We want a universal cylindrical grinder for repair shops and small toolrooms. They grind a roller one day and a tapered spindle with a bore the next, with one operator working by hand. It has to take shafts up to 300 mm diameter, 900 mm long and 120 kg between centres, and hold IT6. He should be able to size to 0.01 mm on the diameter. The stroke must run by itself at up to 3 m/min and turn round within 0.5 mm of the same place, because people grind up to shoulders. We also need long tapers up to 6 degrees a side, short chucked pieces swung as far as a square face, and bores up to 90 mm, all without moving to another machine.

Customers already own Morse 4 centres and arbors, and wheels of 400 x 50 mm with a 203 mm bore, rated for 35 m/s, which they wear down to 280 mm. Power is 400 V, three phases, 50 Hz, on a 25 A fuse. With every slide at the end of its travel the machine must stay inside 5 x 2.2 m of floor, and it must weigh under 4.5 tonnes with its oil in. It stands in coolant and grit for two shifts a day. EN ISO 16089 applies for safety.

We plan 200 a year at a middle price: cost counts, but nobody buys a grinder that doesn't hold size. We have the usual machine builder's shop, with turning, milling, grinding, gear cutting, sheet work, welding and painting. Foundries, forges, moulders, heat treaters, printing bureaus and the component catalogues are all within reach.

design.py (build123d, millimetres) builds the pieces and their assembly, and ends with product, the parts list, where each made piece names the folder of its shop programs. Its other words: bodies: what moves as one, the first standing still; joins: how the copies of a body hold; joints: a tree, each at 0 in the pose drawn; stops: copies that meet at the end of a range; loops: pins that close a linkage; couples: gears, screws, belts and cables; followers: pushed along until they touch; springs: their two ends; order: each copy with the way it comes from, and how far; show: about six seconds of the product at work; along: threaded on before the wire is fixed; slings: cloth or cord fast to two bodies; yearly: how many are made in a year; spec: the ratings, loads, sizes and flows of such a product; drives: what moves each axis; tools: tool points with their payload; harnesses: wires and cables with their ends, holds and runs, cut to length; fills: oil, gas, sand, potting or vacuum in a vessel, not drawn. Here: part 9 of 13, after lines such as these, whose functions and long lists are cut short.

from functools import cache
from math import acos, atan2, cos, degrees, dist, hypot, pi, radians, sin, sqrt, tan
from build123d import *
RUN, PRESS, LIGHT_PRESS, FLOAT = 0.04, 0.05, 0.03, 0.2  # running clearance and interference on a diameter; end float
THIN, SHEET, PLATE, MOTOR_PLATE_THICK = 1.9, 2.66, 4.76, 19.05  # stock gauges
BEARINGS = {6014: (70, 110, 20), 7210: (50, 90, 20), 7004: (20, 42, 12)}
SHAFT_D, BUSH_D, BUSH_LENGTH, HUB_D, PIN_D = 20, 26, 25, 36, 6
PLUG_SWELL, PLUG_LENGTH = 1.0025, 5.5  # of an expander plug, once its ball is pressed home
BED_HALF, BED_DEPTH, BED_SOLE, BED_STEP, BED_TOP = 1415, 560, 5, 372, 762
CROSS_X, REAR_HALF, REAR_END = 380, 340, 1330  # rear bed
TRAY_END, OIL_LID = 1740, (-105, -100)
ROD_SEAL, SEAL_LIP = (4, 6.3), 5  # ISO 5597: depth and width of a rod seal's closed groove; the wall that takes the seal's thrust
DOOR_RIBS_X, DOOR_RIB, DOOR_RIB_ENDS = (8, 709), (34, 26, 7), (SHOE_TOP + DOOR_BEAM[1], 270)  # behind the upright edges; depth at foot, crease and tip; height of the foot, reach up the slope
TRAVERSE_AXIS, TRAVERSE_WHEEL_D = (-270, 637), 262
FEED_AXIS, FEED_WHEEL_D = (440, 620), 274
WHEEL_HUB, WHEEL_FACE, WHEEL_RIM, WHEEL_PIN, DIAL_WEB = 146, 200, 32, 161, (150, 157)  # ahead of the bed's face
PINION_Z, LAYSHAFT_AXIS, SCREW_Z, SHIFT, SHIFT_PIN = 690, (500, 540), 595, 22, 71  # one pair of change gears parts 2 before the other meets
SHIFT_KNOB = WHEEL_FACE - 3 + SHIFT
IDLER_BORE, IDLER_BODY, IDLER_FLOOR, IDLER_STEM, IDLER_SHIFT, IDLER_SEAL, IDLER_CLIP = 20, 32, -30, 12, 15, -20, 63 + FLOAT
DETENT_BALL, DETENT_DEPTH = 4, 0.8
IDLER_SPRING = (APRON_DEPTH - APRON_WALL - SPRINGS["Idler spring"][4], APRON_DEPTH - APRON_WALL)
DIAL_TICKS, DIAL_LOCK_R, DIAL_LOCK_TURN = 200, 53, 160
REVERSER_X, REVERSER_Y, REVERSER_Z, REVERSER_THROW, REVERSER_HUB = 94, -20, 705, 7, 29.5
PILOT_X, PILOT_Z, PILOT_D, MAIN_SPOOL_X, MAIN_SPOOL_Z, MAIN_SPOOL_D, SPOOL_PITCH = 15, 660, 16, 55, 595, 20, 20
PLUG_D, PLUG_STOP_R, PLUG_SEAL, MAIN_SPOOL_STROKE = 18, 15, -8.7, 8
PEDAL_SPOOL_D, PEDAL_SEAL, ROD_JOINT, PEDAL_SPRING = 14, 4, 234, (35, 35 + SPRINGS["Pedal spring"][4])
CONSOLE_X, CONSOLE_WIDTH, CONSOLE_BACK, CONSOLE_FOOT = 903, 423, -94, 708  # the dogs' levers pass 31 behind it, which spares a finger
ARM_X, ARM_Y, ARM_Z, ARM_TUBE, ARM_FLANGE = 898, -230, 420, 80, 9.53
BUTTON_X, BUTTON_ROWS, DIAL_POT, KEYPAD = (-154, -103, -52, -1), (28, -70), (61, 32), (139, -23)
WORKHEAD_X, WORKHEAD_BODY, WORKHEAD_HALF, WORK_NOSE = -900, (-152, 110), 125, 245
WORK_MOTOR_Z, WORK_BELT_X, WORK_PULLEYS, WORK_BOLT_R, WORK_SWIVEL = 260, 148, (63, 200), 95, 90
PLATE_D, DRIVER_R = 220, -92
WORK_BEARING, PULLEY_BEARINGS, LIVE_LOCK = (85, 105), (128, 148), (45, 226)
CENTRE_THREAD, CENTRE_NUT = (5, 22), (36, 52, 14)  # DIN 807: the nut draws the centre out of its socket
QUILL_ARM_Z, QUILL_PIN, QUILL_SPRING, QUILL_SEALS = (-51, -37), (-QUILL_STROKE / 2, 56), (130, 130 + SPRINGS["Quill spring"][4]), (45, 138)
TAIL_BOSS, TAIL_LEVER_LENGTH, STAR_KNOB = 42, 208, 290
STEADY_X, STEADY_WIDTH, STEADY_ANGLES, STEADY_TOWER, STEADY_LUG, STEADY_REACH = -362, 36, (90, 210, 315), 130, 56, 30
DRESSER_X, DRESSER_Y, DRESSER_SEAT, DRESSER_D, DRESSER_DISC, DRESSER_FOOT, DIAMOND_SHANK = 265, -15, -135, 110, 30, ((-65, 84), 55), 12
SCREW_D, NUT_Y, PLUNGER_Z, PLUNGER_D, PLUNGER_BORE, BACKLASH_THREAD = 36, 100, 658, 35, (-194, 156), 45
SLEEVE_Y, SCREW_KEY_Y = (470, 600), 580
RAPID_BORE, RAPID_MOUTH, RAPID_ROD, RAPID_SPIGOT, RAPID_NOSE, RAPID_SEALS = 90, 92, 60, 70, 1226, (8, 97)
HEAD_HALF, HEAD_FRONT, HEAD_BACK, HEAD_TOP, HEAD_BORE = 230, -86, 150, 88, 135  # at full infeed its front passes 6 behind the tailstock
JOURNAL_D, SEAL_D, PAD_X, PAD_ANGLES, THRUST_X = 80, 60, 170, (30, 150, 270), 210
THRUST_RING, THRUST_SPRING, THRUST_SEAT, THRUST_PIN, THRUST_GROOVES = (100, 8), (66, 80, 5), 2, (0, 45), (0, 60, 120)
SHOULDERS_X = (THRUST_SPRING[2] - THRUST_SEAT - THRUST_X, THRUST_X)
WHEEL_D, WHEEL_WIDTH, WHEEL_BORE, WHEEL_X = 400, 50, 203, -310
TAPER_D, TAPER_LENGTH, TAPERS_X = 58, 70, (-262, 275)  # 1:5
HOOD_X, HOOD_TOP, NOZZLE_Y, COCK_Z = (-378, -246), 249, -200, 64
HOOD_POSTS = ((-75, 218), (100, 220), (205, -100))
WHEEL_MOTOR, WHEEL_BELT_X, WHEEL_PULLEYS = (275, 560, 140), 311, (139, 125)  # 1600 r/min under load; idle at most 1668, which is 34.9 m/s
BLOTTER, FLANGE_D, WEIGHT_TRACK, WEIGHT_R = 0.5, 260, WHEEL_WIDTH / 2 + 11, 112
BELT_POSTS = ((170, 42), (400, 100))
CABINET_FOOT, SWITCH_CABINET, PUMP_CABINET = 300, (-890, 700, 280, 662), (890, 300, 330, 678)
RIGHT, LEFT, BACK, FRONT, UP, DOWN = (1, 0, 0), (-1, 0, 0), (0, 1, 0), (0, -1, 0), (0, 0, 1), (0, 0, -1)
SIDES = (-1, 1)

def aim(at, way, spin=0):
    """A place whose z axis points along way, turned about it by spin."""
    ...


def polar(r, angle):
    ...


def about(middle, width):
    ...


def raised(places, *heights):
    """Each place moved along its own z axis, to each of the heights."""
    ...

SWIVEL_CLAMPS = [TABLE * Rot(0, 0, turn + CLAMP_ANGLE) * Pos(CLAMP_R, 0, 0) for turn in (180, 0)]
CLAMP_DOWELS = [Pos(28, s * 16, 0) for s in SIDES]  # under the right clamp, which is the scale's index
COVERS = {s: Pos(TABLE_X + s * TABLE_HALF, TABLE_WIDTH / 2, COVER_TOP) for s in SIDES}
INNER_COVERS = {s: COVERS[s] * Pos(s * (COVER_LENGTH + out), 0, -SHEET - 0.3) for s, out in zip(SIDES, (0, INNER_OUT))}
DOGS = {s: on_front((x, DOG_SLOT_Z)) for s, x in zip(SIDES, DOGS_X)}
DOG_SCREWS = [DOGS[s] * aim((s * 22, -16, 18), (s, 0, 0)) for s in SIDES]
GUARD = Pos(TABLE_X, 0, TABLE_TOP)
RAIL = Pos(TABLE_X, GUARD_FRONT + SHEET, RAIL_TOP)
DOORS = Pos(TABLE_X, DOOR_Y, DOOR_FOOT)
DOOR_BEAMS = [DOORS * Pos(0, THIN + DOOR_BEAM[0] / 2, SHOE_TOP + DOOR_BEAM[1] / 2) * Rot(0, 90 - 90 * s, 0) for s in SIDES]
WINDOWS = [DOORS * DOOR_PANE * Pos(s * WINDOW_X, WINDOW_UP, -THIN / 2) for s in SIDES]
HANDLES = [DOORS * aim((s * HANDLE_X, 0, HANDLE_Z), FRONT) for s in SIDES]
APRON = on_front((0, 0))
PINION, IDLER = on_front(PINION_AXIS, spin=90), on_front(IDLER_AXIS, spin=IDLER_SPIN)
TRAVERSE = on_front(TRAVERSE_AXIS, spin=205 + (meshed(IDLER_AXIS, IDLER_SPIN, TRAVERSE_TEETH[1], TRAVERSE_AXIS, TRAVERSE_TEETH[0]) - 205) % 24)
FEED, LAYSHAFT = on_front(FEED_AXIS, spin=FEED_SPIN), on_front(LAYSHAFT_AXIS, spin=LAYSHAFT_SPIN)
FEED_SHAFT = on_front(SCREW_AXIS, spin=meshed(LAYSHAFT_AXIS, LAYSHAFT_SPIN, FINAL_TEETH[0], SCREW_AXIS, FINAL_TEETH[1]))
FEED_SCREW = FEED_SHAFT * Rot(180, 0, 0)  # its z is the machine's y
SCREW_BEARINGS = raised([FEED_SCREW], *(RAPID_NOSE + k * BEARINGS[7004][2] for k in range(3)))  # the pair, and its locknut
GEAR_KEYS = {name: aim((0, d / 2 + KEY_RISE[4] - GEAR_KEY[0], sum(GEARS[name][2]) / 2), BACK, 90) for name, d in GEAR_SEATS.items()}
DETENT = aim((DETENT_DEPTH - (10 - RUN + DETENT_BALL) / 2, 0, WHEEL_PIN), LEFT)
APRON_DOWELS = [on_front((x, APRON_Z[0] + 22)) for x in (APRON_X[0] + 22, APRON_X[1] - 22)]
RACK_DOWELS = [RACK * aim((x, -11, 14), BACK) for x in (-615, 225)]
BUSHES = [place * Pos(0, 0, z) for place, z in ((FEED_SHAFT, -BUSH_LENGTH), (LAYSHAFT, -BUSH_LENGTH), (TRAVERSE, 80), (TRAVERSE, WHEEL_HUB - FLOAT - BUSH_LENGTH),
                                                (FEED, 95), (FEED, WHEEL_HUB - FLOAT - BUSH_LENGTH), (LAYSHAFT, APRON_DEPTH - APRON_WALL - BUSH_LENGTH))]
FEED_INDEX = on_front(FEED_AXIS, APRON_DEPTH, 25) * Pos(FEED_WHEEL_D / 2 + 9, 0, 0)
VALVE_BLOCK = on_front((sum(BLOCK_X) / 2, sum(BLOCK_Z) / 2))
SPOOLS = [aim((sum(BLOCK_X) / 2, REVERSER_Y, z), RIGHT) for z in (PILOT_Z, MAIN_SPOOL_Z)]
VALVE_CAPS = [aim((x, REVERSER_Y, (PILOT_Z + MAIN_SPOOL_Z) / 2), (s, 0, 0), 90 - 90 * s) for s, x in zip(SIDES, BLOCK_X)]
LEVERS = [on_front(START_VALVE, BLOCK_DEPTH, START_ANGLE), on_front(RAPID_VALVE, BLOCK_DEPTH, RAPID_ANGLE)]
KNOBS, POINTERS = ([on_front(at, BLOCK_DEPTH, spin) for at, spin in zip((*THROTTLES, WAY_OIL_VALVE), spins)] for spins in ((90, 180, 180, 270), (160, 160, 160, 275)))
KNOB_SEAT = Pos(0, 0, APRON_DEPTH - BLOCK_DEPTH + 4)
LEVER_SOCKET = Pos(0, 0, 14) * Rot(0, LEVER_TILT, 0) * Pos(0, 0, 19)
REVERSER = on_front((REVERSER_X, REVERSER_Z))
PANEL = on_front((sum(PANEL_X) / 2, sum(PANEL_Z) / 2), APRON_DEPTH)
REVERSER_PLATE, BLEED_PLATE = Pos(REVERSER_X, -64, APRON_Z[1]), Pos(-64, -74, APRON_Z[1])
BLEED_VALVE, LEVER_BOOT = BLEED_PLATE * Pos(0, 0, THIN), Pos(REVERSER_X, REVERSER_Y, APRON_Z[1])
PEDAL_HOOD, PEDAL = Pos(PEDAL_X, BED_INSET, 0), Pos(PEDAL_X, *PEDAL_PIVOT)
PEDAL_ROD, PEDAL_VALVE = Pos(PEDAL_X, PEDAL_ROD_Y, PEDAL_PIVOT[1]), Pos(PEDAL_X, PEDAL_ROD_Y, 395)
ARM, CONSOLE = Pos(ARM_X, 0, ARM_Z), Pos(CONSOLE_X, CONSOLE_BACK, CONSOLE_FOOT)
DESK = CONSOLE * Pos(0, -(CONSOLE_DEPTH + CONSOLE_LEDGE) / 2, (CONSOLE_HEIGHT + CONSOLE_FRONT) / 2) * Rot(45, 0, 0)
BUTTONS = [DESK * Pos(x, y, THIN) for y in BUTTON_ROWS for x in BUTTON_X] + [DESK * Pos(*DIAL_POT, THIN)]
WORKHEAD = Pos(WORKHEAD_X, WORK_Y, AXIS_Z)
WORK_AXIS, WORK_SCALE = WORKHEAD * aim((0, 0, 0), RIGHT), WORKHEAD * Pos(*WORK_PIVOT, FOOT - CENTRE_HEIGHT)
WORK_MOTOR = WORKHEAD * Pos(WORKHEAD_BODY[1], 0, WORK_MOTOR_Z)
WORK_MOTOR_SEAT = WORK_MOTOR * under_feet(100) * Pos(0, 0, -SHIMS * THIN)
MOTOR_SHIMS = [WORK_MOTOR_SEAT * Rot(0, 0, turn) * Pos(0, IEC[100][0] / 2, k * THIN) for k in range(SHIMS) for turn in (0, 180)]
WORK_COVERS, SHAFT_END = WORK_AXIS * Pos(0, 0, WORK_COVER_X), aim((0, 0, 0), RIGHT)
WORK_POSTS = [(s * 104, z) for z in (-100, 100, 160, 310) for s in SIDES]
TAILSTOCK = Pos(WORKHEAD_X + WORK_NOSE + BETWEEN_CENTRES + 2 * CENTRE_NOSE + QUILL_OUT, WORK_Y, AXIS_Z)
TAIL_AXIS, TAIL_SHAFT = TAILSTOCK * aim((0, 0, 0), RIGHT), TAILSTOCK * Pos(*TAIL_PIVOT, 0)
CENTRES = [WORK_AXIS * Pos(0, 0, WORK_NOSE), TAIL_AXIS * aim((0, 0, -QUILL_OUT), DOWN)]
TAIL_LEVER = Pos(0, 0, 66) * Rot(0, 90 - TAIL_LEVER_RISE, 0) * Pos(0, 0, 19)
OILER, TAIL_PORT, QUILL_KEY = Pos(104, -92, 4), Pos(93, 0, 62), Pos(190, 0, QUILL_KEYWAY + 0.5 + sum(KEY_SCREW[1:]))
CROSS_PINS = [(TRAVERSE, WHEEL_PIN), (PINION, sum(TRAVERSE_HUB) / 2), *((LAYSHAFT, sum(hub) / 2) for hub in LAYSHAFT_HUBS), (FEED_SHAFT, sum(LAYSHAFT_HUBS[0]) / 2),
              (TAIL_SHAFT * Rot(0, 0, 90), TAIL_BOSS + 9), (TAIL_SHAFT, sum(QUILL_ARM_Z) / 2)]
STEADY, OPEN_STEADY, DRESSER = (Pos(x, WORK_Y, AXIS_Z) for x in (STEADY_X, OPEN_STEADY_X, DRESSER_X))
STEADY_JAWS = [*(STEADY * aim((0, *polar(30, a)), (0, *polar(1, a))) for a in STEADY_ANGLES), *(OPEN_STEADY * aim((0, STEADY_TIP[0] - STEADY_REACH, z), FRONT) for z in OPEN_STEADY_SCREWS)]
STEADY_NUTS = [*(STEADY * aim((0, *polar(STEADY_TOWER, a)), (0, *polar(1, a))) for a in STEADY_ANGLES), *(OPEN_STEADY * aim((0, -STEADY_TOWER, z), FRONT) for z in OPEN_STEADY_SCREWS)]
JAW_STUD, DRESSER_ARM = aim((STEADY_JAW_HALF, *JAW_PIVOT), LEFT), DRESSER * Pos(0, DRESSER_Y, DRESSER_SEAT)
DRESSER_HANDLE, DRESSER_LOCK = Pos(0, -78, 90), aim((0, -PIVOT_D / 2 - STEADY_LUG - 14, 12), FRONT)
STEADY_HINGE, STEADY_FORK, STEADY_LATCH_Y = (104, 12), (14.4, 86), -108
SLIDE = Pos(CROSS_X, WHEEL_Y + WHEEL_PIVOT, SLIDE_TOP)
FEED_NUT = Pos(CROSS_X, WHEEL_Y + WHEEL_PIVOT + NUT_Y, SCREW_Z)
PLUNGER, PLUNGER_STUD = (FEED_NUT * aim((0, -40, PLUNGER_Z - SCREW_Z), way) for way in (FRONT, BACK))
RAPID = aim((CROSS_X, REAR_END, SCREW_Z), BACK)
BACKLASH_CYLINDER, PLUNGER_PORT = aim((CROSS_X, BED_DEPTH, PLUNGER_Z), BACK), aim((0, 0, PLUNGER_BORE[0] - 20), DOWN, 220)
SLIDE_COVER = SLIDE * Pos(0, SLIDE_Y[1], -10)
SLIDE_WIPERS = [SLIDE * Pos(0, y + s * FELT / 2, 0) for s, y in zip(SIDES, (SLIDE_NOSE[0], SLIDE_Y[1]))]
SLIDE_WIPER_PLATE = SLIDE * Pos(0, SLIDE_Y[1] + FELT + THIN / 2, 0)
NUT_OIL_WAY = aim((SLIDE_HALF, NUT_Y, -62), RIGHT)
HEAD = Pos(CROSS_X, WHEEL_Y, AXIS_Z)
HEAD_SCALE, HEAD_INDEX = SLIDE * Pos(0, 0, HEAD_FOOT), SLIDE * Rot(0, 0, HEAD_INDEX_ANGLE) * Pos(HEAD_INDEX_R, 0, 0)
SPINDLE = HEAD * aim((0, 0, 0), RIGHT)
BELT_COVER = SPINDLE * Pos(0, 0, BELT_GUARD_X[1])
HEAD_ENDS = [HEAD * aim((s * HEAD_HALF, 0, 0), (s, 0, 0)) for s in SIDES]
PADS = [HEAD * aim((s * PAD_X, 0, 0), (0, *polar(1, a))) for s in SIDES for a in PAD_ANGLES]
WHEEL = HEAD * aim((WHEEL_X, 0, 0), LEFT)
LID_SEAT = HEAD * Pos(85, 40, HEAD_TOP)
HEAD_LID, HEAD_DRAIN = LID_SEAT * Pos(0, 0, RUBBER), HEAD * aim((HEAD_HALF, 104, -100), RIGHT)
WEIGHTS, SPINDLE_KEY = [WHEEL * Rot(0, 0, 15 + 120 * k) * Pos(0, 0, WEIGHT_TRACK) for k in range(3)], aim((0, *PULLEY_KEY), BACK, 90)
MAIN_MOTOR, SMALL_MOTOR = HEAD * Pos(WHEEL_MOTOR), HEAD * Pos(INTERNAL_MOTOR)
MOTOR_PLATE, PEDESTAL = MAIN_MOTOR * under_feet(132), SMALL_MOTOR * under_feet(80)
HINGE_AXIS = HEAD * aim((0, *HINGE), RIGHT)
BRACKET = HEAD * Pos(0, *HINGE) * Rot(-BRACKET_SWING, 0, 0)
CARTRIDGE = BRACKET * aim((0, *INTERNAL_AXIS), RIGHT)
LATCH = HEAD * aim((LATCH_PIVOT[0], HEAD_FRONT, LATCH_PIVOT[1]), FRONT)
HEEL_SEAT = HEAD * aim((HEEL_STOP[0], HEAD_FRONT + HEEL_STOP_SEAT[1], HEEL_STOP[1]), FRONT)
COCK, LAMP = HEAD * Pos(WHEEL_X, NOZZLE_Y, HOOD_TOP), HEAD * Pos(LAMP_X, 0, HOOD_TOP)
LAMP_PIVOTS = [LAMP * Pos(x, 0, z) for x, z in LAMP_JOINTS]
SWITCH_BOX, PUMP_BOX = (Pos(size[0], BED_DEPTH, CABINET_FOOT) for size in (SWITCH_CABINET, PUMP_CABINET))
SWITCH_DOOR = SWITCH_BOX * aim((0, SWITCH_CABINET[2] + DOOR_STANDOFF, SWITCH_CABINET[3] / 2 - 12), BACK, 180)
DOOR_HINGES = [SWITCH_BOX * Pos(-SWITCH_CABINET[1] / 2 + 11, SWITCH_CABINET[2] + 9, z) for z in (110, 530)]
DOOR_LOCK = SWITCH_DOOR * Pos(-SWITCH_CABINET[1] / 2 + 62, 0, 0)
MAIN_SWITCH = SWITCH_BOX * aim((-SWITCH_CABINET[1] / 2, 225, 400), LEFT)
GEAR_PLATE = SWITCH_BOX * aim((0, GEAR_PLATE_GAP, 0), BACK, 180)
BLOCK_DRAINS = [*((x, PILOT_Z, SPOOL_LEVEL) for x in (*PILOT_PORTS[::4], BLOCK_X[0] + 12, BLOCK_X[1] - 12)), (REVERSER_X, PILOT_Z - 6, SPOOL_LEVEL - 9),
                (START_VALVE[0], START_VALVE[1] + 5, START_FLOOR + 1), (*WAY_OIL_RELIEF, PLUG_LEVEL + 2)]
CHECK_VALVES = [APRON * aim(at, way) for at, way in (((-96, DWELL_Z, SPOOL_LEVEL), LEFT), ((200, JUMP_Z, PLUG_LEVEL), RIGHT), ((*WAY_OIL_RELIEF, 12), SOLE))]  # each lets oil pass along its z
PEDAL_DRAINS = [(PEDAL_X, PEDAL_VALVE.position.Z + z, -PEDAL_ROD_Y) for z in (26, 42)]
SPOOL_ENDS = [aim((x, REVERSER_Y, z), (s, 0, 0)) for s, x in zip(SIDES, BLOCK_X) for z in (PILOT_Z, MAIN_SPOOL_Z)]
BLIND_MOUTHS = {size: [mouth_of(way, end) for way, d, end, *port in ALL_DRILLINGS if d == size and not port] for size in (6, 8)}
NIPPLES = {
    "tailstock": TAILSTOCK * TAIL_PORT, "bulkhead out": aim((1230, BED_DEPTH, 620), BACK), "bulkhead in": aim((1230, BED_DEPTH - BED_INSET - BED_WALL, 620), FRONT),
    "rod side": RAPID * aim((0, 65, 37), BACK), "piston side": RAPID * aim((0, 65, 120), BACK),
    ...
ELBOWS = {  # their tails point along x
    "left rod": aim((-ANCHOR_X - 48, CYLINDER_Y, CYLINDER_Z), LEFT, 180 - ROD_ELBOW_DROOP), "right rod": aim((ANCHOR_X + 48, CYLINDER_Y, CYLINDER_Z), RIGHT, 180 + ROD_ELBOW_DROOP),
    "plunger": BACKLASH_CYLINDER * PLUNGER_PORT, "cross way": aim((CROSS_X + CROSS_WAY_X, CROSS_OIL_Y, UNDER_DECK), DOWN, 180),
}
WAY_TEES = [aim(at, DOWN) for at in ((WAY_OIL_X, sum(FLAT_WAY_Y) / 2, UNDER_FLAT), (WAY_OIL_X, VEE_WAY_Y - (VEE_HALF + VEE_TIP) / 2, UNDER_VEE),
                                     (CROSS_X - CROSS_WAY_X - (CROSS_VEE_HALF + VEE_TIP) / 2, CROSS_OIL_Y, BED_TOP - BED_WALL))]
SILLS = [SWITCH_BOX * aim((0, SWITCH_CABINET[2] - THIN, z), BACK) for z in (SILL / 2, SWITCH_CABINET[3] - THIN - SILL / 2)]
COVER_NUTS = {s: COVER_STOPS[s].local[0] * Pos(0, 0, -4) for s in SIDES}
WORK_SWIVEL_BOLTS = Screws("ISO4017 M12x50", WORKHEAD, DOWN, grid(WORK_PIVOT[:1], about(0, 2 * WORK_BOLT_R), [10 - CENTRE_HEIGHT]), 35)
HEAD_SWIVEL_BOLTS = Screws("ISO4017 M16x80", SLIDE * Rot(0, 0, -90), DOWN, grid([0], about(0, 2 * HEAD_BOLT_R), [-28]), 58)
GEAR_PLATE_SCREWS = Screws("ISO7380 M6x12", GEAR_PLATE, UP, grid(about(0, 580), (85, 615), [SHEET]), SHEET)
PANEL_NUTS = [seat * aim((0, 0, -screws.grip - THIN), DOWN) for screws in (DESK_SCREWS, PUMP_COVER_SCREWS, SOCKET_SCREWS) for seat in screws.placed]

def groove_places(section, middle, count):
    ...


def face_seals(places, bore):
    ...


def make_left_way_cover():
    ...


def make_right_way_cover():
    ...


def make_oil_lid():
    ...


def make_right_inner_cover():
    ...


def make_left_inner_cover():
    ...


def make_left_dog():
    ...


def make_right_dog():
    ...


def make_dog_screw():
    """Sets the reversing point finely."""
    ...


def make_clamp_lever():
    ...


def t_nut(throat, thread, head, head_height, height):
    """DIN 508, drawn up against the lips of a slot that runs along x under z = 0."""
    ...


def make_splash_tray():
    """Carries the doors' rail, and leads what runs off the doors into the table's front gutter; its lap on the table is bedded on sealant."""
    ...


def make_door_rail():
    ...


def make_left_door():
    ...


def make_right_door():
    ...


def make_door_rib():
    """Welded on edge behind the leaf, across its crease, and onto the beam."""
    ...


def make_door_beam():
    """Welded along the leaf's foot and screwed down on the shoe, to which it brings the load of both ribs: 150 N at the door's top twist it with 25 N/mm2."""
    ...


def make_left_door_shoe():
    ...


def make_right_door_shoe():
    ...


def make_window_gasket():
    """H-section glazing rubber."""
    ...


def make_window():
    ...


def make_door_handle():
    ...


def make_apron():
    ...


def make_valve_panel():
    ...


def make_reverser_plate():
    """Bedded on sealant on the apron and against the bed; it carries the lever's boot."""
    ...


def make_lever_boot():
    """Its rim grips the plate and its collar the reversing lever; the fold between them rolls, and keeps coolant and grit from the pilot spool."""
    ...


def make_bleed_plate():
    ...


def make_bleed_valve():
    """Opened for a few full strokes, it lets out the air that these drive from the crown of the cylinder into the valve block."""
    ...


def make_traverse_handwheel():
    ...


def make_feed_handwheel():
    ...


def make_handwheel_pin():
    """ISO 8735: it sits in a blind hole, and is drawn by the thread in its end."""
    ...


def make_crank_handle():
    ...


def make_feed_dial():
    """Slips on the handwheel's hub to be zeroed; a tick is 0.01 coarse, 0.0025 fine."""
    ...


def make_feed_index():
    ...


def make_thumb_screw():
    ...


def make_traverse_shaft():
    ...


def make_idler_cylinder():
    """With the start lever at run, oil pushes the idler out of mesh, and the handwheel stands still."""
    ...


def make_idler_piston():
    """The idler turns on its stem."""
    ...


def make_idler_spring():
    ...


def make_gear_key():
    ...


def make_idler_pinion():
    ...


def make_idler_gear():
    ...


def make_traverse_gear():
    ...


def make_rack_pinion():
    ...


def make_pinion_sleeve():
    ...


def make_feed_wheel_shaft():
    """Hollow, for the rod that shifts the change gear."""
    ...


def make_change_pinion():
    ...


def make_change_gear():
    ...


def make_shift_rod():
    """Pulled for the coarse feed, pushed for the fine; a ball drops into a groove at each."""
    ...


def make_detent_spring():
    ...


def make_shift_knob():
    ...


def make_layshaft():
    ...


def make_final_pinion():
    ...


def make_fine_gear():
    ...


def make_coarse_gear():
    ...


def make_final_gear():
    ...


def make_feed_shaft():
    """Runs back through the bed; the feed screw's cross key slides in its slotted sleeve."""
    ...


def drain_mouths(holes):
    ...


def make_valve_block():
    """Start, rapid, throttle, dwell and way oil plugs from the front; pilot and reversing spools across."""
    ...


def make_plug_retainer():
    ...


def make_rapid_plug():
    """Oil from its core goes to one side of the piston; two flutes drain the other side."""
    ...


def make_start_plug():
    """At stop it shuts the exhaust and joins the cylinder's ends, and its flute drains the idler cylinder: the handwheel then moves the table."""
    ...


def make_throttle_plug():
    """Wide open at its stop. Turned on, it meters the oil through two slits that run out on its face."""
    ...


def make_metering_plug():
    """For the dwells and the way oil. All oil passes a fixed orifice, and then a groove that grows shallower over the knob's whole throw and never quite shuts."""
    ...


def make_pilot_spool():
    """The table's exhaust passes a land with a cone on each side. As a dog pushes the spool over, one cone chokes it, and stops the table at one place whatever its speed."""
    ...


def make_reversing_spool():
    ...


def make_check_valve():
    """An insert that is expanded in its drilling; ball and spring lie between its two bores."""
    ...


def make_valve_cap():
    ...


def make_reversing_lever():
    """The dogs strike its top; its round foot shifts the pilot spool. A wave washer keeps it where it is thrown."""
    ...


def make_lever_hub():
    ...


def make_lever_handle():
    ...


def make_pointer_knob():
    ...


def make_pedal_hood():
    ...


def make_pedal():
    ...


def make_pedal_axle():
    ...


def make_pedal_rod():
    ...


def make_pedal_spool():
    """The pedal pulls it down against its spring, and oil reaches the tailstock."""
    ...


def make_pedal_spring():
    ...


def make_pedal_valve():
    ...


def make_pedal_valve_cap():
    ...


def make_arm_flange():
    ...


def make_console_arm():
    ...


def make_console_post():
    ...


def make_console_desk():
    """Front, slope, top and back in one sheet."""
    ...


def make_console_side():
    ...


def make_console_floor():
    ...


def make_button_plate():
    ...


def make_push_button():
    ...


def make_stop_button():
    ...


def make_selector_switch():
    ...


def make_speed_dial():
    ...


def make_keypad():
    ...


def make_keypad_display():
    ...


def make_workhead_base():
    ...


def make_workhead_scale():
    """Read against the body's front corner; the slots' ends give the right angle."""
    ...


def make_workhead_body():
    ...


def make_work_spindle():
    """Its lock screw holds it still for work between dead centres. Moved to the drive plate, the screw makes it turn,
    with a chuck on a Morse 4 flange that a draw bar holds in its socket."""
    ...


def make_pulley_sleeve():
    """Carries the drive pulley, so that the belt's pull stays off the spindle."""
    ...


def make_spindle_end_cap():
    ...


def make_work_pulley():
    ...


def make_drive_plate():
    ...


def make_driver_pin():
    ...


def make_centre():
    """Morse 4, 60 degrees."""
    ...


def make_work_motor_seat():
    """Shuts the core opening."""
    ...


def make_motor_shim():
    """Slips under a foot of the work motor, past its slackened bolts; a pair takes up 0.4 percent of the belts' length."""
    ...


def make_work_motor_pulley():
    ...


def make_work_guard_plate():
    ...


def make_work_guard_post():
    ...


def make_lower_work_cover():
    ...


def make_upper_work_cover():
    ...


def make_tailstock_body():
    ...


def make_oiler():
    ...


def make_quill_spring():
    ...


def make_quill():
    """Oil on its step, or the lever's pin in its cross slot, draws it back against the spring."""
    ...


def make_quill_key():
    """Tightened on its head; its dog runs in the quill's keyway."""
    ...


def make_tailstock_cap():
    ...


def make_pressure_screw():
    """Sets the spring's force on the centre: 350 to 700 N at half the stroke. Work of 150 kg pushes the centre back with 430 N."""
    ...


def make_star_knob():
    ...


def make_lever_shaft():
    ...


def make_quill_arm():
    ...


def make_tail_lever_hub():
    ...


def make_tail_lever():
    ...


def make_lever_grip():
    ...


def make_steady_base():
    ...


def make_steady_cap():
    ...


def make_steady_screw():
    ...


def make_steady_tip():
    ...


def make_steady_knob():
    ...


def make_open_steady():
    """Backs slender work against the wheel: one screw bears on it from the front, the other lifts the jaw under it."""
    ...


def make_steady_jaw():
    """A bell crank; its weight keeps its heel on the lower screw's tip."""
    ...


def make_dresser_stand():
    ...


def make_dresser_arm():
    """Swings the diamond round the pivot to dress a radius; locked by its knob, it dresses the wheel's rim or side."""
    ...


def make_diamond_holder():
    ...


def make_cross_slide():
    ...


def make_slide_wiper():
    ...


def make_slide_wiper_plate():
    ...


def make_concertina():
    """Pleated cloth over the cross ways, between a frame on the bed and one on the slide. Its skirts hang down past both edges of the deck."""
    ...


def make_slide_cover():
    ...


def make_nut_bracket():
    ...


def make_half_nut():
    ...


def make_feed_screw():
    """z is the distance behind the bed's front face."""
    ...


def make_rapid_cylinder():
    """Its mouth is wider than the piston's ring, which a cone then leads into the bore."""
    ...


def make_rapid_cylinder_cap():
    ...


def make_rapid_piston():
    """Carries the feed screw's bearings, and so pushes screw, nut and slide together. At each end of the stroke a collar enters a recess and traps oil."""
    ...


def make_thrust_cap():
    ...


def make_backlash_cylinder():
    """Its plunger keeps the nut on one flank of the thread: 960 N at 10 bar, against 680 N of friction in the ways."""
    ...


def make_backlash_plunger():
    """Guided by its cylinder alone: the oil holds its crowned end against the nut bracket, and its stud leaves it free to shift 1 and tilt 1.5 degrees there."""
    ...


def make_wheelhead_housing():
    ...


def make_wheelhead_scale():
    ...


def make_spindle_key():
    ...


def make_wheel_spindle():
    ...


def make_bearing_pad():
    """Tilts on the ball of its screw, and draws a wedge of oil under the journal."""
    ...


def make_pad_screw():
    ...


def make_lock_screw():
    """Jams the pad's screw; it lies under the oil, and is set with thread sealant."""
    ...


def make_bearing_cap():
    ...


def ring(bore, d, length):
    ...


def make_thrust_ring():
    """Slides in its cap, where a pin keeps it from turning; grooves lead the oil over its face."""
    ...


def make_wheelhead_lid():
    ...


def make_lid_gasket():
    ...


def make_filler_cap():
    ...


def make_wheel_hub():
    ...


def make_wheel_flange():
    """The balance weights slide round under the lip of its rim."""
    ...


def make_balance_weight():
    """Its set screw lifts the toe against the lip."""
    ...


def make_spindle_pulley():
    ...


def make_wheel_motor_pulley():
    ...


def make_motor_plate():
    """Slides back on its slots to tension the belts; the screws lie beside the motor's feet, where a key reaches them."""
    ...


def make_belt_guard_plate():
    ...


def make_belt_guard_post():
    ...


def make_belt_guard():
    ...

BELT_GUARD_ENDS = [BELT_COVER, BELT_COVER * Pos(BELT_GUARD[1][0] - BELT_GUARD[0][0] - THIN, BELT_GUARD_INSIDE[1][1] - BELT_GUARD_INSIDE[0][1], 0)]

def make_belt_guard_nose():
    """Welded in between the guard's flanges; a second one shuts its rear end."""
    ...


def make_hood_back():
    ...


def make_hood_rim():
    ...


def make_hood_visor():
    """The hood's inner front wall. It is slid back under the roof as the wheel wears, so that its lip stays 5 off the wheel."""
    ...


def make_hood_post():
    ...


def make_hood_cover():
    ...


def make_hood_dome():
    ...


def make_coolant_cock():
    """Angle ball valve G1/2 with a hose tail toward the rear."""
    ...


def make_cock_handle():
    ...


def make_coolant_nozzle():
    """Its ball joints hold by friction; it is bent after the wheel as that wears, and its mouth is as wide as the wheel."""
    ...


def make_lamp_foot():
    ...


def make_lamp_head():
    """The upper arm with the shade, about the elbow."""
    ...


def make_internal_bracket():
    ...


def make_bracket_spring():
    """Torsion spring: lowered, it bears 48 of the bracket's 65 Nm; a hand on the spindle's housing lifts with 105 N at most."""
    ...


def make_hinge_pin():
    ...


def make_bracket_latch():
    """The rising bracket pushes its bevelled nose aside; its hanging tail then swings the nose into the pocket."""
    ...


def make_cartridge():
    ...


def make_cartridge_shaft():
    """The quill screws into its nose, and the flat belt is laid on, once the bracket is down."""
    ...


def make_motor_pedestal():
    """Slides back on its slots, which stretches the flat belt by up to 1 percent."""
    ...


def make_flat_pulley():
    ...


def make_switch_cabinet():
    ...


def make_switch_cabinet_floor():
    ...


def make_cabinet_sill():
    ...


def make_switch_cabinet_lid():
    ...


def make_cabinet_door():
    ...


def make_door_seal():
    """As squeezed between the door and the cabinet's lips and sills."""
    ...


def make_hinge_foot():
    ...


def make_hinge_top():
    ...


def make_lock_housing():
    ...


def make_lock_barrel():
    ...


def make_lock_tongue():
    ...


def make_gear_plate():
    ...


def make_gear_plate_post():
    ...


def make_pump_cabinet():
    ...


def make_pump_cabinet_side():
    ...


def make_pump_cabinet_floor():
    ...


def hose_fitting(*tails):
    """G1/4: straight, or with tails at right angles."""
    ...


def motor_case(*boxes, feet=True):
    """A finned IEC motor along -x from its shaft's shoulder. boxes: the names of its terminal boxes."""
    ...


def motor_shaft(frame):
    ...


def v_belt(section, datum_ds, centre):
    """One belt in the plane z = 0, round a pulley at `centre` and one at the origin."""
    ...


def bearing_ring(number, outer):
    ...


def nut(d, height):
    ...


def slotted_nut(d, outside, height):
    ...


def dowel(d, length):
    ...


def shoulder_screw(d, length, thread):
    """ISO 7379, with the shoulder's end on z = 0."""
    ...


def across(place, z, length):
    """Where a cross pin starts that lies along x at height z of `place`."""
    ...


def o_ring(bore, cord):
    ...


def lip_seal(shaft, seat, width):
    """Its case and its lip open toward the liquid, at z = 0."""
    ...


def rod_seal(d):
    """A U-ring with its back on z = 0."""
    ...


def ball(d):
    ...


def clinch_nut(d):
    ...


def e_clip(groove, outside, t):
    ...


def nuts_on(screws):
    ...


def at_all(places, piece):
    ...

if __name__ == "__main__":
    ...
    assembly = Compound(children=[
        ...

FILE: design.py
        COVERS[-1] * make_left_way_cover(),  # Left way cover
        COVERS[1] * make_right_way_cover(),  # Right way cover
        *at_all([COVERS[s] * COVER_NUTS[s] for s in SIDES], clinch_nut(6)),  # Clinch nut
        COVERS[-1] * Pos(OIL_LID) * make_oil_lid(),  # Oil lid
        INNER_COVERS[-1] * make_left_inner_cover(),  # Left inner cover
        INNER_COVERS[1] * make_right_inner_cover(),  # Right inner cover
        DOGS[-1] * make_left_dog(),  # Left dog
        DOGS[1] * make_right_dog(),  # Right dog
        *at_all(raised(DOG_SCREWS, 8), make_dog_screw()),  # Dog screw
        *at_all([*DOG_SCREWS, PEDAL_ROD * Pos(0, 0, ROD_JOINT - 4), HEEL_SEAT], nut(8, 4)),  # Locknut M8
        *at_all([place * Pos(0, 0, 26) * Rot(0, 0, 150) for place in DOGS.values()], make_clamp_lever()),  # Clamp lever
        *at_all(DOGS.values(), t_nut(10, 8, 15, 6, 12)),  # T-nut 10
        GUARD * make_splash_tray(),  # Splash tray
        RAIL * make_door_rail(),  # Door rail
        DOORS * make_left_door(),  # Left door
        DOORS * make_right_door(),  # Right door
        *at_all([DOORS * Pos(s * x, 0, 0) for s in SIDES for x in DOOR_RIBS_X], make_door_rib()),  # Door rib
        *at_all(DOOR_BEAMS, make_door_beam()),  # Door beam
        DOORS * make_left_door_shoe(),  # Left door shoe
        DOORS * make_right_door_shoe(),  # Right door shoe
        *at_all(WINDOWS, make_window_gasket()),  # Window gasket
        *at_all(WINDOWS, make_window()),  # Window
        *at_all(HANDLES, make_door_handle()),  # Door handle
        APRON * make_apron(),  # Apron
        *at_all([*raised(APRON_DOWELS, -15), STEADY * aim((-14, *STEADY_HINGE), RIGHT), *raised([SWIVEL_CLAMPS[1] * place for place in CLAMP_DOWELS], -14)], dowel(8, 28)),  # Dowel pin
        PANEL * make_valve_panel(),  # Valve panel
        REVERSER_PLATE * make_reverser_plate(),  # Reverser plate
        LEVER_BOOT * make_lever_boot(),  # Lever boot
        BLEED_PLATE * make_bleed_plate(),  # Bleed plate
        BLEED_VALVE * make_bleed_valve(),  # Bleed valve
        TRAVERSE * make_traverse_handwheel(),  # Traverse handwheel
        FEED * make_feed_handwheel(),  # Feed handwheel
        *at_all([place * Pos(d / 2 - 18, 0, WHEEL_FACE) for place, d in ((TRAVERSE, TRAVERSE_WHEEL_D), (FEED, FEED_WHEEL_D))], make_crank_handle()),  # Crank handle
        FEED * make_feed_dial(),  # Feed dial
        FEED * Pos(0, 0, DIAL_WEB[0] - 1.75) * ring(42.5, 52, 1.75),  # Dial circlip
        *at_all([FEED_INDEX, HEAD_INDEX], make_feed_index()),  # Feed index
        FEED * Pos(polar(DIAL_LOCK_R, DIAL_LOCK_TURN)) * make_thumb_screw(),  # Thumb screw
        TRAVERSE * make_traverse_shaft(),  # Traverse shaft
        IDLER * make_idler_cylinder(),  # Idler cylinder
        IDLER * make_idler_piston(),  # Idler piston
        IDLER * Pos(0, 0, IDLER_SEAL) * o_ring(16.5, 2),  # Idler seal
        IDLER * Pos(0, 0, IDLER_CLIP) * e_clip(10, 20, 1.2),  # Idler clip
        IDLER * Pos(0, 0, IDLER_SPRING[0] - 2.5) * ring(13, 24, 2.5),  # Idler washer
        IDLER * Pos(0, 0, IDLER_SPRING[0]) * make_idler_spring(),  # Idler spring
        *at_all([IDLER * GEAR_KEYS["Idler gear"], FEED * GEAR_KEYS["Change gear"]], make_gear_key()),  # Gear key
        IDLER * make_idler_pinion(),  # Idler pinion
        IDLER * make_idler_gear(),  # Idler gear
        PINION * make_traverse_gear(),  # Traverse gear
        PINION * make_rack_pinion(),  # Rack pinion
        PINION * make_pinion_sleeve(),  # Pinion sleeve
        FEED * make_feed_wheel_shaft(),  # Feed wheel shaft
        FEED * make_change_pinion(),  # Change pinion
        FEED * make_change_gear(),  # Change gear
        FEED * make_shift_rod(),  # Shift rod
        *at_all([across(FEED, SHIFT_PIN, 32), across(PEDAL_ROD, 0, 32)], dowel(4, 32)),  # Rod pin
        FEED * aim((6, 0, WHEEL_PIN), RIGHT) * make_handwheel_pin(),  # Handwheel pin
        FEED * DETENT * ball(DETENT_BALL),  # Detent ball
        FEED * DETENT * Pos(0, 0, DETENT_BALL / 2) * make_detent_spring(),  # Detent spring
        FEED * Pos(0, 0, SHIFT_KNOB) * make_shift_knob(),  # Shift knob
        LAYSHAFT * make_layshaft(),  # Layshaft
        LAYSHAFT * make_final_pinion(),  # Final pinion
        LAYSHAFT * make_fine_gear(),  # Fine gear
        LAYSHAFT * make_coarse_gear(),  # Coarse gear
        FEED_SHAFT * make_final_gear(),  # Final gear
        FEED_SHAFT * make_feed_shaft(),  # Feed shaft
        *at_all([across(place, z, HUB_D) for place, z in CROSS_PINS] + RACK_DOWELS, dowel(PIN_D, HUB_D)),  # Cross pin
        *at_all(BUSHES, ring(SHAFT_D, BUSH_D + LIGHT_PRESS, BUSH_LENGTH)),  # Bush
        aim((CROSS_X, BED_DEPTH - 30, SCREW_Z), BACK) * ring(45, 55 + PRESS, 35),  # Sleeve bush
        VALVE_BLOCK * make_valve_block(),  # Valve block
        VALVE_BLOCK * make_plug_retainer(),  # Plug retainer
        LEVERS[0] * make_start_plug(),  # Start plug
        LEVERS[1] * make_rapid_plug(),  # Rapid plug
        KNOBS[0] * make_throttle_plug(),  # Throttle plug
        *at_all(KNOBS[1:], make_metering_plug()),  # Metering plug
        *at_all(raised(LEVERS + KNOBS, PLUG_SEAL), o_ring(15.5, 1.5)),  # Plug seal
        *at_all([*(place * Pos(PLUG_STOP_R, 0, -17) for place in LEVERS + KNOBS), *(place * Pos(*THRUST_PIN, THRUST_X - HEAD_HALF) for place in HEAD_ENDS)], dowel(4, 16)),  # Stop pin
        SPOOLS[0] * make_pilot_spool(),  # Pilot spool
        SPOOLS[1] * make_reversing_spool(),  # Reversing spool
        *at_all(VALVE_CAPS, make_valve_cap()),  # Valve cap
        *face_seals(SPOOL_ENDS, MAIN_SPOOL_D + 1),  # Spool bore seal
        *face_seals(drain_mouths(BLOCK_DRAINS + PEDAL_DRAINS), 7),  # Drain seal
        *at_all(raised([*BLIND_MOUTHS[6], SLIDE * NUT_OIL_WAY], -PLUG_LENGTH), dowel(6 * PLUG_SWELL, PLUG_LENGTH)),  # Sealing plug 6
        *at_all(raised(BLIND_MOUTHS[8], -PLUG_LENGTH), dowel(8 * PLUG_SWELL, PLUG_LENGTH)),  # Sealing plug 8
        *at_all(CHECK_VALVES, make_check_valve()),  # Check valve
        *at_all(NIPPLES.values(), hose_fitting()),  # Hose nipple
        *at_all(ELBOWS.values(), hose_fitting(RIGHT)),  # Hose elbow
        *at_all(WAY_TEES, hose_fitting(RIGHT, LEFT)),  # Hose tee
        REVERSER * make_reversing_lever(),  # Reversing lever
        REVERSER * Pos(0, 0, REVERSER_HUB) * ring(13, 24, 0.5),  # Wave washer
        REVERSER * shoulder_screw(12, 30, 10),  # Reverser stud
        *at_all([place * KNOB_SEAT for place in LEVERS], make_lever_hub()),  # Lever hub
        *at_all([*(place * KNOB_SEAT * LEVER_SOCKET for place in LEVERS), DRESSER_ARM * DRESSER_HANDLE], make_lever_handle()),  # Lever handle
        *at_all([place * KNOB_SEAT for place in POINTERS], make_pointer_knob()),  # Pointer knob
        PEDAL_HOOD * make_pedal_hood(),  # Pedal hood
        PEDAL * make_pedal(),  # Pedal
        PEDAL * SHAFT_END * make_pedal_axle(),  # Pedal axle
        PEDAL_ROD * make_pedal_rod(),  # Pedal rod
        PEDAL_ROD * make_pedal_spool(),  # Pedal spool
        PEDAL_VALVE * Pos(0, 0, PEDAL_SPRING[0]) * make_pedal_spring(),  # Pedal spring
        PEDAL_VALVE * make_pedal_valve(),  # Pedal valve
        PEDAL_VALVE * make_pedal_valve_cap(),  # Pedal valve cap
        *face_seals(raised([PEDAL_VALVE], 70), 26),  # Pedal cap seal
        PEDAL_VALVE * Pos(0, 0, PEDAL_SEAL) * o_ring(PEDAL_SPOOL_D, 2),  # Pedal spool seal
        ARM * make_arm_flange(),  # Arm flange
        ARM * aim((0, ARM_Y, 0), BACK, 180) * make_console_arm(),  # Console arm
        ARM * Pos(0, ARM_Y, 0) * make_console_post(),  # Console post
        CONSOLE * make_console_desk(),  # Console desk
        *at_all([CONSOLE * Pos(x, 0, 0) for x in about(0, CONSOLE_WIDTH - THIN)], make_console_side()),  # Console side
        CONSOLE * make_console_floor(),  # Console floor
        DESK * make_button_plate(),  # Button plate
        *at_all(PANEL_NUTS, clinch_nut(4)),  # Panel nut
        BUTTONS[0] * make_stop_button(),  # Emergency stop
        *at_all(BUTTONS[1:8:4], make_push_button()),  # Stop button
        *at_all(BUTTONS[2:8:4], make_push_button()),  # Start button
        *at_all(BUTTONS[3:8:4], make_selector_switch()),  # Selector switch
        BUTTONS[4] * make_push_button(),  # Pilot light
        BUTTONS[8] * make_speed_dial(),  # Speed dial
        *at_all(raised([*BUTTONS, DOOR_LOCK, MAIN_SWITCH], -THIN - 6), ring(22, 29, 6)),  # Ring nut
        DESK * Pos(*KEYPAD, THIN) * make_keypad(),  # Keypad
        DESK * Pos(*KEYPAD, THIN) * make_keypad_display(),  # Keypad display
        WORKHEAD * make_workhead_base(),  # Workhead base
        WORK_SCALE * make_workhead_scale(),  # Workhead scale
        WORKHEAD * make_workhead_body(),  # Workhead body
        *at_all(nuts_on(WORK_SWIVEL_BOLTS), nut(12, 10.8)),  # Nut M12
        WORK_AXIS * make_work_spindle(),  # Work spindle
        *at_all(raised([WORK_AXIS], WORK_BEARING[0], -WORK_BEARING[1] - BEARINGS[7210][2]), ring(*BEARINGS[7210])),  # Spindle bearing
        WORK_AXIS * aim((0, 0, -WORK_BEARING[1] - BEARINGS[7210][2]), DOWN) * slotted_nut(50, 70, 11),  # Spindle locknut
        WORK_AXIS * make_pulley_sleeve(),  # Pulley sleeve
        WORK_AXIS * make_spindle_end_cap(),  # Spindle end cap
        WORK_AXIS * make_work_pulley(),  # Work pulley
        *at_all(raised([WORK_AXIS], *PULLEY_BEARINGS), bearing_ring(6014, False)),  # Pulley inner ring
        *at_all(raised([WORK_AXIS], *PULLEY_BEARINGS), bearing_ring(6014, True)),  # Pulley outer ring
        WORK_AXIS * Pos(0, 0, PULLEY_BEARINGS[1] + BEARINGS[6014][2]) * slotted_nut(70, 92, 12),  # Pulley locknut
        WORK_AXIS * make_drive_plate(),  # Drive plate
        WORK_AXIS * aim((0, 0, 198), DOWN) * lip_seal(58, 72, 8),  # Drive plate seal
        WORK_AXIS * Pos(0, DRIVER_R, WORK_NOSE - 5) * make_driver_pin(),  # Driver pin
        *at_all(CENTRES, make_centre()),  # Centre
        *at_all(raised(CENTRES, 2), slotted_nut(*CENTRE_NUT)),  # Centre nut
        WORK_MOTOR_SEAT * make_work_motor_seat(),  # Work motor seat
        *at_all(MOTOR_SHIMS, make_motor_shim()),  # Motor shim
        WORK_MOTOR * motor_case("Work", "Fan"),  # Work motor
        WORK_MOTOR * SHAFT_END * motor_shaft(100),  # Work motor shaft
        WORK_MOTOR * SHAFT_END * make_work_motor_pulley(),  # Work motor pulley
        *at_all(raised([WORK_AXIS], *groove_places("SPZ", WORK_BELT_X, 3)), v_belt("SPZ", WORK_PULLEYS, (0, WORK_MOTOR_Z))),  # Work belt
        WORK_AXIS * make_work_guard_plate(),  # Work guard plate
        *at_all([WORK_COVERS * Pos(*at, -THIN) for at in WORK_POSTS], make_work_guard_post()),  # Work guard post
        WORK_COVERS * make_lower_work_cover(),  # Lower work cover
        WORK_COVERS * make_upper_work_cover(),  # Upper work cover
        TAILSTOCK * make_tailstock_body(),  # Tailstock body
        TAILSTOCK * OILER * make_oiler(),  # Oiler
        TAIL_AXIS * make_quill(),  # Quill
        TAIL_AXIS * Pos(0, 0, QUILL_SPRING[0]) * make_quill_spring(),  # Quill spring
        TAIL_AXIS * Pos(0, 0, QUILL_SEALS[0]) * o_ring(55, 3),  # Quill nose seal
        TAIL_AXIS * Pos(0, 0, QUILL_SEALS[1]) * o_ring(65, 3),  # Quill seal
        TAILSTOCK * QUILL_KEY * make_quill_key(),  # Quill key
        TAIL_AXIS * make_tailstock_cap(),  # Tailstock cap
        TAIL_AXIS * make_pressure_screw(),  # Pressure screw
        TAIL_AXIS * Pos(0, 0, STAR_KNOB) * make_star_knob(),  # Star knob
        TAIL_SHAFT * make_lever_shaft(),  # Lever shaft
        TAIL_SHAFT * make_quill_arm(),  # Quill arm
        TAIL_SHAFT * make_tail_lever_hub(),  # Tail lever hub
        TAIL_SHAFT * TAIL_LEVER * make_tail_lever(),  # Tail lever
        TAIL_SHAFT * TAIL_LEVER * Pos(0, 0, TAIL_LEVER_LENGTH) * make_lever_grip(),  # Lever grip
        STEADY * make_steady_base(),  # Steady base
        STEADY * make_steady_cap(),  # Steady cap
        *at_all([STEADY * Pos(0, STEADY_LATCH_Y, STEADY_LUG), DRESSER_ARM * DRESSER_LOCK], make_steady_knob()),  # Steady knob

        *at_all(STEADY_JAWS, make_steady_screw()),  # Steady screw
        *at_all(STEADY_JAWS, make_steady_tip()),  # Steady tip
        *at_all(STEADY_NUTS, nut(16, 8)),  # Steady locknut
        OPEN_STEADY * make_open_steady(),  # Open steady
        OPEN_STEADY * make_steady_jaw(),  # Steady jaw
        DRESSER * make_dresser_stand(),  # Dresser stand
        DRESSER_ARM * make_dresser_arm(),  # Dresser arm
        DRESSER_ARM * aim((0, 0, -DRESSER_SEAT), BACK) * make_diamond_holder(),  # Diamond holder
        SLIDE * make_cross_slide(),  # Cross slide
        *at_all(SLIDE_WIPERS, make_slide_wiper()),  # Slide wiper
        SLIDE_WIPER_PLATE * make_slide_wiper_plate(),  # Slide wiper plate
        SLIDE * make_concertina(),  # Concertina
        SLIDE_COVER * make_slide_cover(),  # Slide cover
        FEED_NUT * make_nut_bracket(),  # Nut bracket
        FEED_NUT * make_half_nut(),  # Half nut
        FEED_SCREW * make_feed_screw(),  # Feed screw
        across(FEED_SCREW, SCREW_KEY_Y, 40) * dowel(8, 40),  # Screw key
        *at_all(SCREW_BEARINGS[:2], bearing_ring(7004, False)),  # Screw inner ring
        *at_all(SCREW_BEARINGS[:2], bearing_ring(7004, True)),  # Screw outer ring
        SCREW_BEARINGS[2] * slotted_nut(20, 32, 9),  # Screw locknut
        RAPID * make_rapid_cylinder(),  # Rapid cylinder
        RAPID * make_rapid_cylinder_cap(),  # Rapid cylinder cap
        RAPID * Pos(0, 0, 108.8) * o_ring(RAPID_MOUTH, 3),  # Rapid cap seal
        RAPID * make_rapid_piston(),  # Rapid piston
        RAPID * Pos(0, 0, RAPID_SEALS[1]) * o_ring(85, 3),  # Rapid piston seal
        RAPID * make_thrust_cap(),  # Thrust cap
        BACKLASH_CYLINDER * make_backlash_cylinder(),  # Backlash cylinder
        BACKLASH_CYLINDER * Pos(0, 0, PLUNGER_BORE[1] - SEAL_LIP) * rod_seal(PLUNGER_D),  # Plunger seal
        PLUNGER * make_backlash_plunger(),  # Backlash plunger
        HEAD * make_wheelhead_housing(),  # Wheelhead housing
        *at_all(nuts_on(HEAD_SWIVEL_BOLTS), nut(16, 14.8)),  # Nut M16
        HEAD_SCALE * make_wheelhead_scale(),  # Wheelhead scale
        SPINDLE * make_wheel_spindle(),  # Wheel spindle
        SPINDLE * SPINDLE_KEY * make_spindle_key(),  # Spindle key
        *at_all(PADS, make_bearing_pad()),  # Bearing pad
        *at_all(PADS, make_pad_screw()),  # Pad screw
        *at_all(PADS, make_lock_screw()),  # Lock screw
        *at_all(HEAD_ENDS, make_bearing_cap()),  # Bearing cap
        *at_all([place * Pos(0, 0, abs(x) - HEAD_HALF) for place, x in zip(HEAD_ENDS, SHOULDERS_X)], make_thrust_ring()),  # Thrust ring
        SPINDLE * Pos(0, 0, -THRUST_X - THRUST_RING[1] - THRUST_SEAT) * ring(*THRUST_SPRING),  # Thrust wave spring
        *at_all(raised(HEAD_ENDS, 2), lip_seal(SEAL_D, 80, 10)),  # Spindle seal
        *at_all(raised(HEAD_ENDS, -7), o_ring(130, 3)),  # Bearing cap seal
        HEAD_LID * make_wheelhead_lid(),  # Wheelhead lid
        LID_SEAT * make_lid_gasket(),  # Lid gasket
        HEAD_LID * Pos(0, 0, PLATE) * make_filler_cap(),  # Filler cap
        WHEEL * make_wheel_hub(),  # Wheel hub
        WHEEL * Pos(0, 0, -WHEEL_WIDTH / 2) * ring(WHEEL_BORE, WHEEL_D, WHEEL_WIDTH),  # Grinding wheel
        *at_all(raised([WHEEL], -WHEEL_WIDTH / 2 - BLOTTER, WHEEL_WIDTH / 2), ring(WHEEL_BORE, FLANGE_D + 6, BLOTTER)),  # Blotter
        WHEEL * make_wheel_flange(),  # Wheel flange
        *at_all(WEIGHTS, make_balance_weight()),  # Balance weight
        WHEEL * Pos(0, 0, WHEEL_WIDTH / 2 - 1) * nut(30, 15),  # Wheel nut
        SPINDLE * make_spindle_pulley(),  # Spindle pulley
        SPINDLE * Pos(0, 0, TAPERS_X[1] + TAPER_LENGTH + 2) * nut(30, 15),  # Pulley nut
        MOTOR_PLATE * make_motor_plate(),  # Motor plate
        MAIN_MOTOR * motor_case("Wheel"),  # Wheel motor
        MAIN_MOTOR * SHAFT_END * motor_shaft(132),  # Wheel motor shaft
        MAIN_MOTOR * SHAFT_END * make_wheel_motor_pulley(),  # Wheel motor pulley
        *at_all(raised([SPINDLE], *groove_places("SPA", WHEEL_BELT_X, 4)), v_belt("SPA", WHEEL_PULLEYS, WHEEL_MOTOR[1:])),  # Wheel belt
        SPINDLE * make_belt_guard_plate(),  # Belt guard plate
        *at_all([BELT_COVER * Pos(*at, -THIN) for at in BELT_POSTS], make_belt_guard_post()),  # Belt guard post
        BELT_COVER * make_belt_guard(),  # Belt guard
        *at_all(BELT_GUARD_ENDS, make_belt_guard_nose()),  # Belt guard nose
        SPINDLE * make_hood_back(),  # Hood back
        SPINDLE * make_hood_rim(),  # Hood rim
        SPINDLE * make_hood_visor(),  # Hood visor
        *at_all([SPINDLE * aim((*at, HOOD_X[0] + PLATE), DOWN) for at in HOOD_POSTS], make_hood_post()),  # Hood post
        SPINDLE * make_hood_cover(),  # Hood cover
        SPINDLE * aim((0, 0, HOOD_X[0]), DOWN) * make_hood_dome(),  # Hood dome
        COCK * make_coolant_cock(),  # Coolant cock
        COCK * aim((0, 0, COCK_Z), RIGHT) * make_cock_handle(),  # Cock handle
        COCK * make_coolant_nozzle(),  # Coolant nozzle
        LAMP * make_lamp_foot(),  # Lamp foot
        LAMP_PIVOTS[1] * make_lamp_head(),  # Lamp head
        BRACKET * make_internal_bracket(),  # Internal bracket
        HINGE_AXIS * make_bracket_spring(),  # Bracket spring
        HINGE_AXIS * make_hinge_pin(),  # Hinge pin
        LATCH * make_bracket_latch(),  # Bracket latch
        *at_all([LATCH, OPEN_STEADY * JAW_STUD, PLUNGER_STUD], shoulder_screw(10, 10, 8)),  # Latch stud
        CARTRIDGE * make_cartridge(),  # Cartridge
        CARTRIDGE * make_cartridge_shaft(),  # Cartridge shaft
        PEDESTAL * make_motor_pedestal(),  # Motor pedestal
        SMALL_MOTOR * motor_case("Internal"),  # Internal motor
        SMALL_MOTOR * SHAFT_END * motor_shaft(80),  # Internal motor shaft
        SMALL_MOTOR * SHAFT_END * make_flat_pulley(),  # Flat pulley
        SWITCH_BOX * make_switch_cabinet(),  # Switch cabinet
        SWITCH_BOX * make_switch_cabinet_floor(),  # Switch cabinet floor
        *at_all(SILLS, make_cabinet_sill()),  # Cabinet sill
        SWITCH_BOX * Pos(0, 0, SWITCH_CABINET[3]) * make_switch_cabinet_lid(),  # Switch cabinet lid
        SWITCH_DOOR * make_cabinet_door(),  # Cabinet door
        SWITCH_DOOR * make_door_seal(),  # Door seal
        *at_all(DOOR_HINGES, make_hinge_foot()),  # Hinge foot
        *at_all(DOOR_HINGES, make_hinge_top()),  # Hinge top
        DOOR_LOCK * make_lock_housing(),  # Lock housing
        DOOR_LOCK * make_lock_barrel(),  # Lock barrel
        DOOR_LOCK * make_lock_tongue(),  # Lock tongue
        GEAR_PLATE * make_gear_plate(),  # Gear plate
        *at_all(nuts_on(GEAR_PLATE_SCREWS), make_gear_plate_post()),  # Gear plate post
        PUMP_BOX * make_pump_cabinet(),  # Pump cabinet
        PUMP_BOX * make_pump_cabinet_side(),  # Pump cabinet side
        PUMP_BOX * make_pump_cabinet_floor(),  # Pump cabinet floor
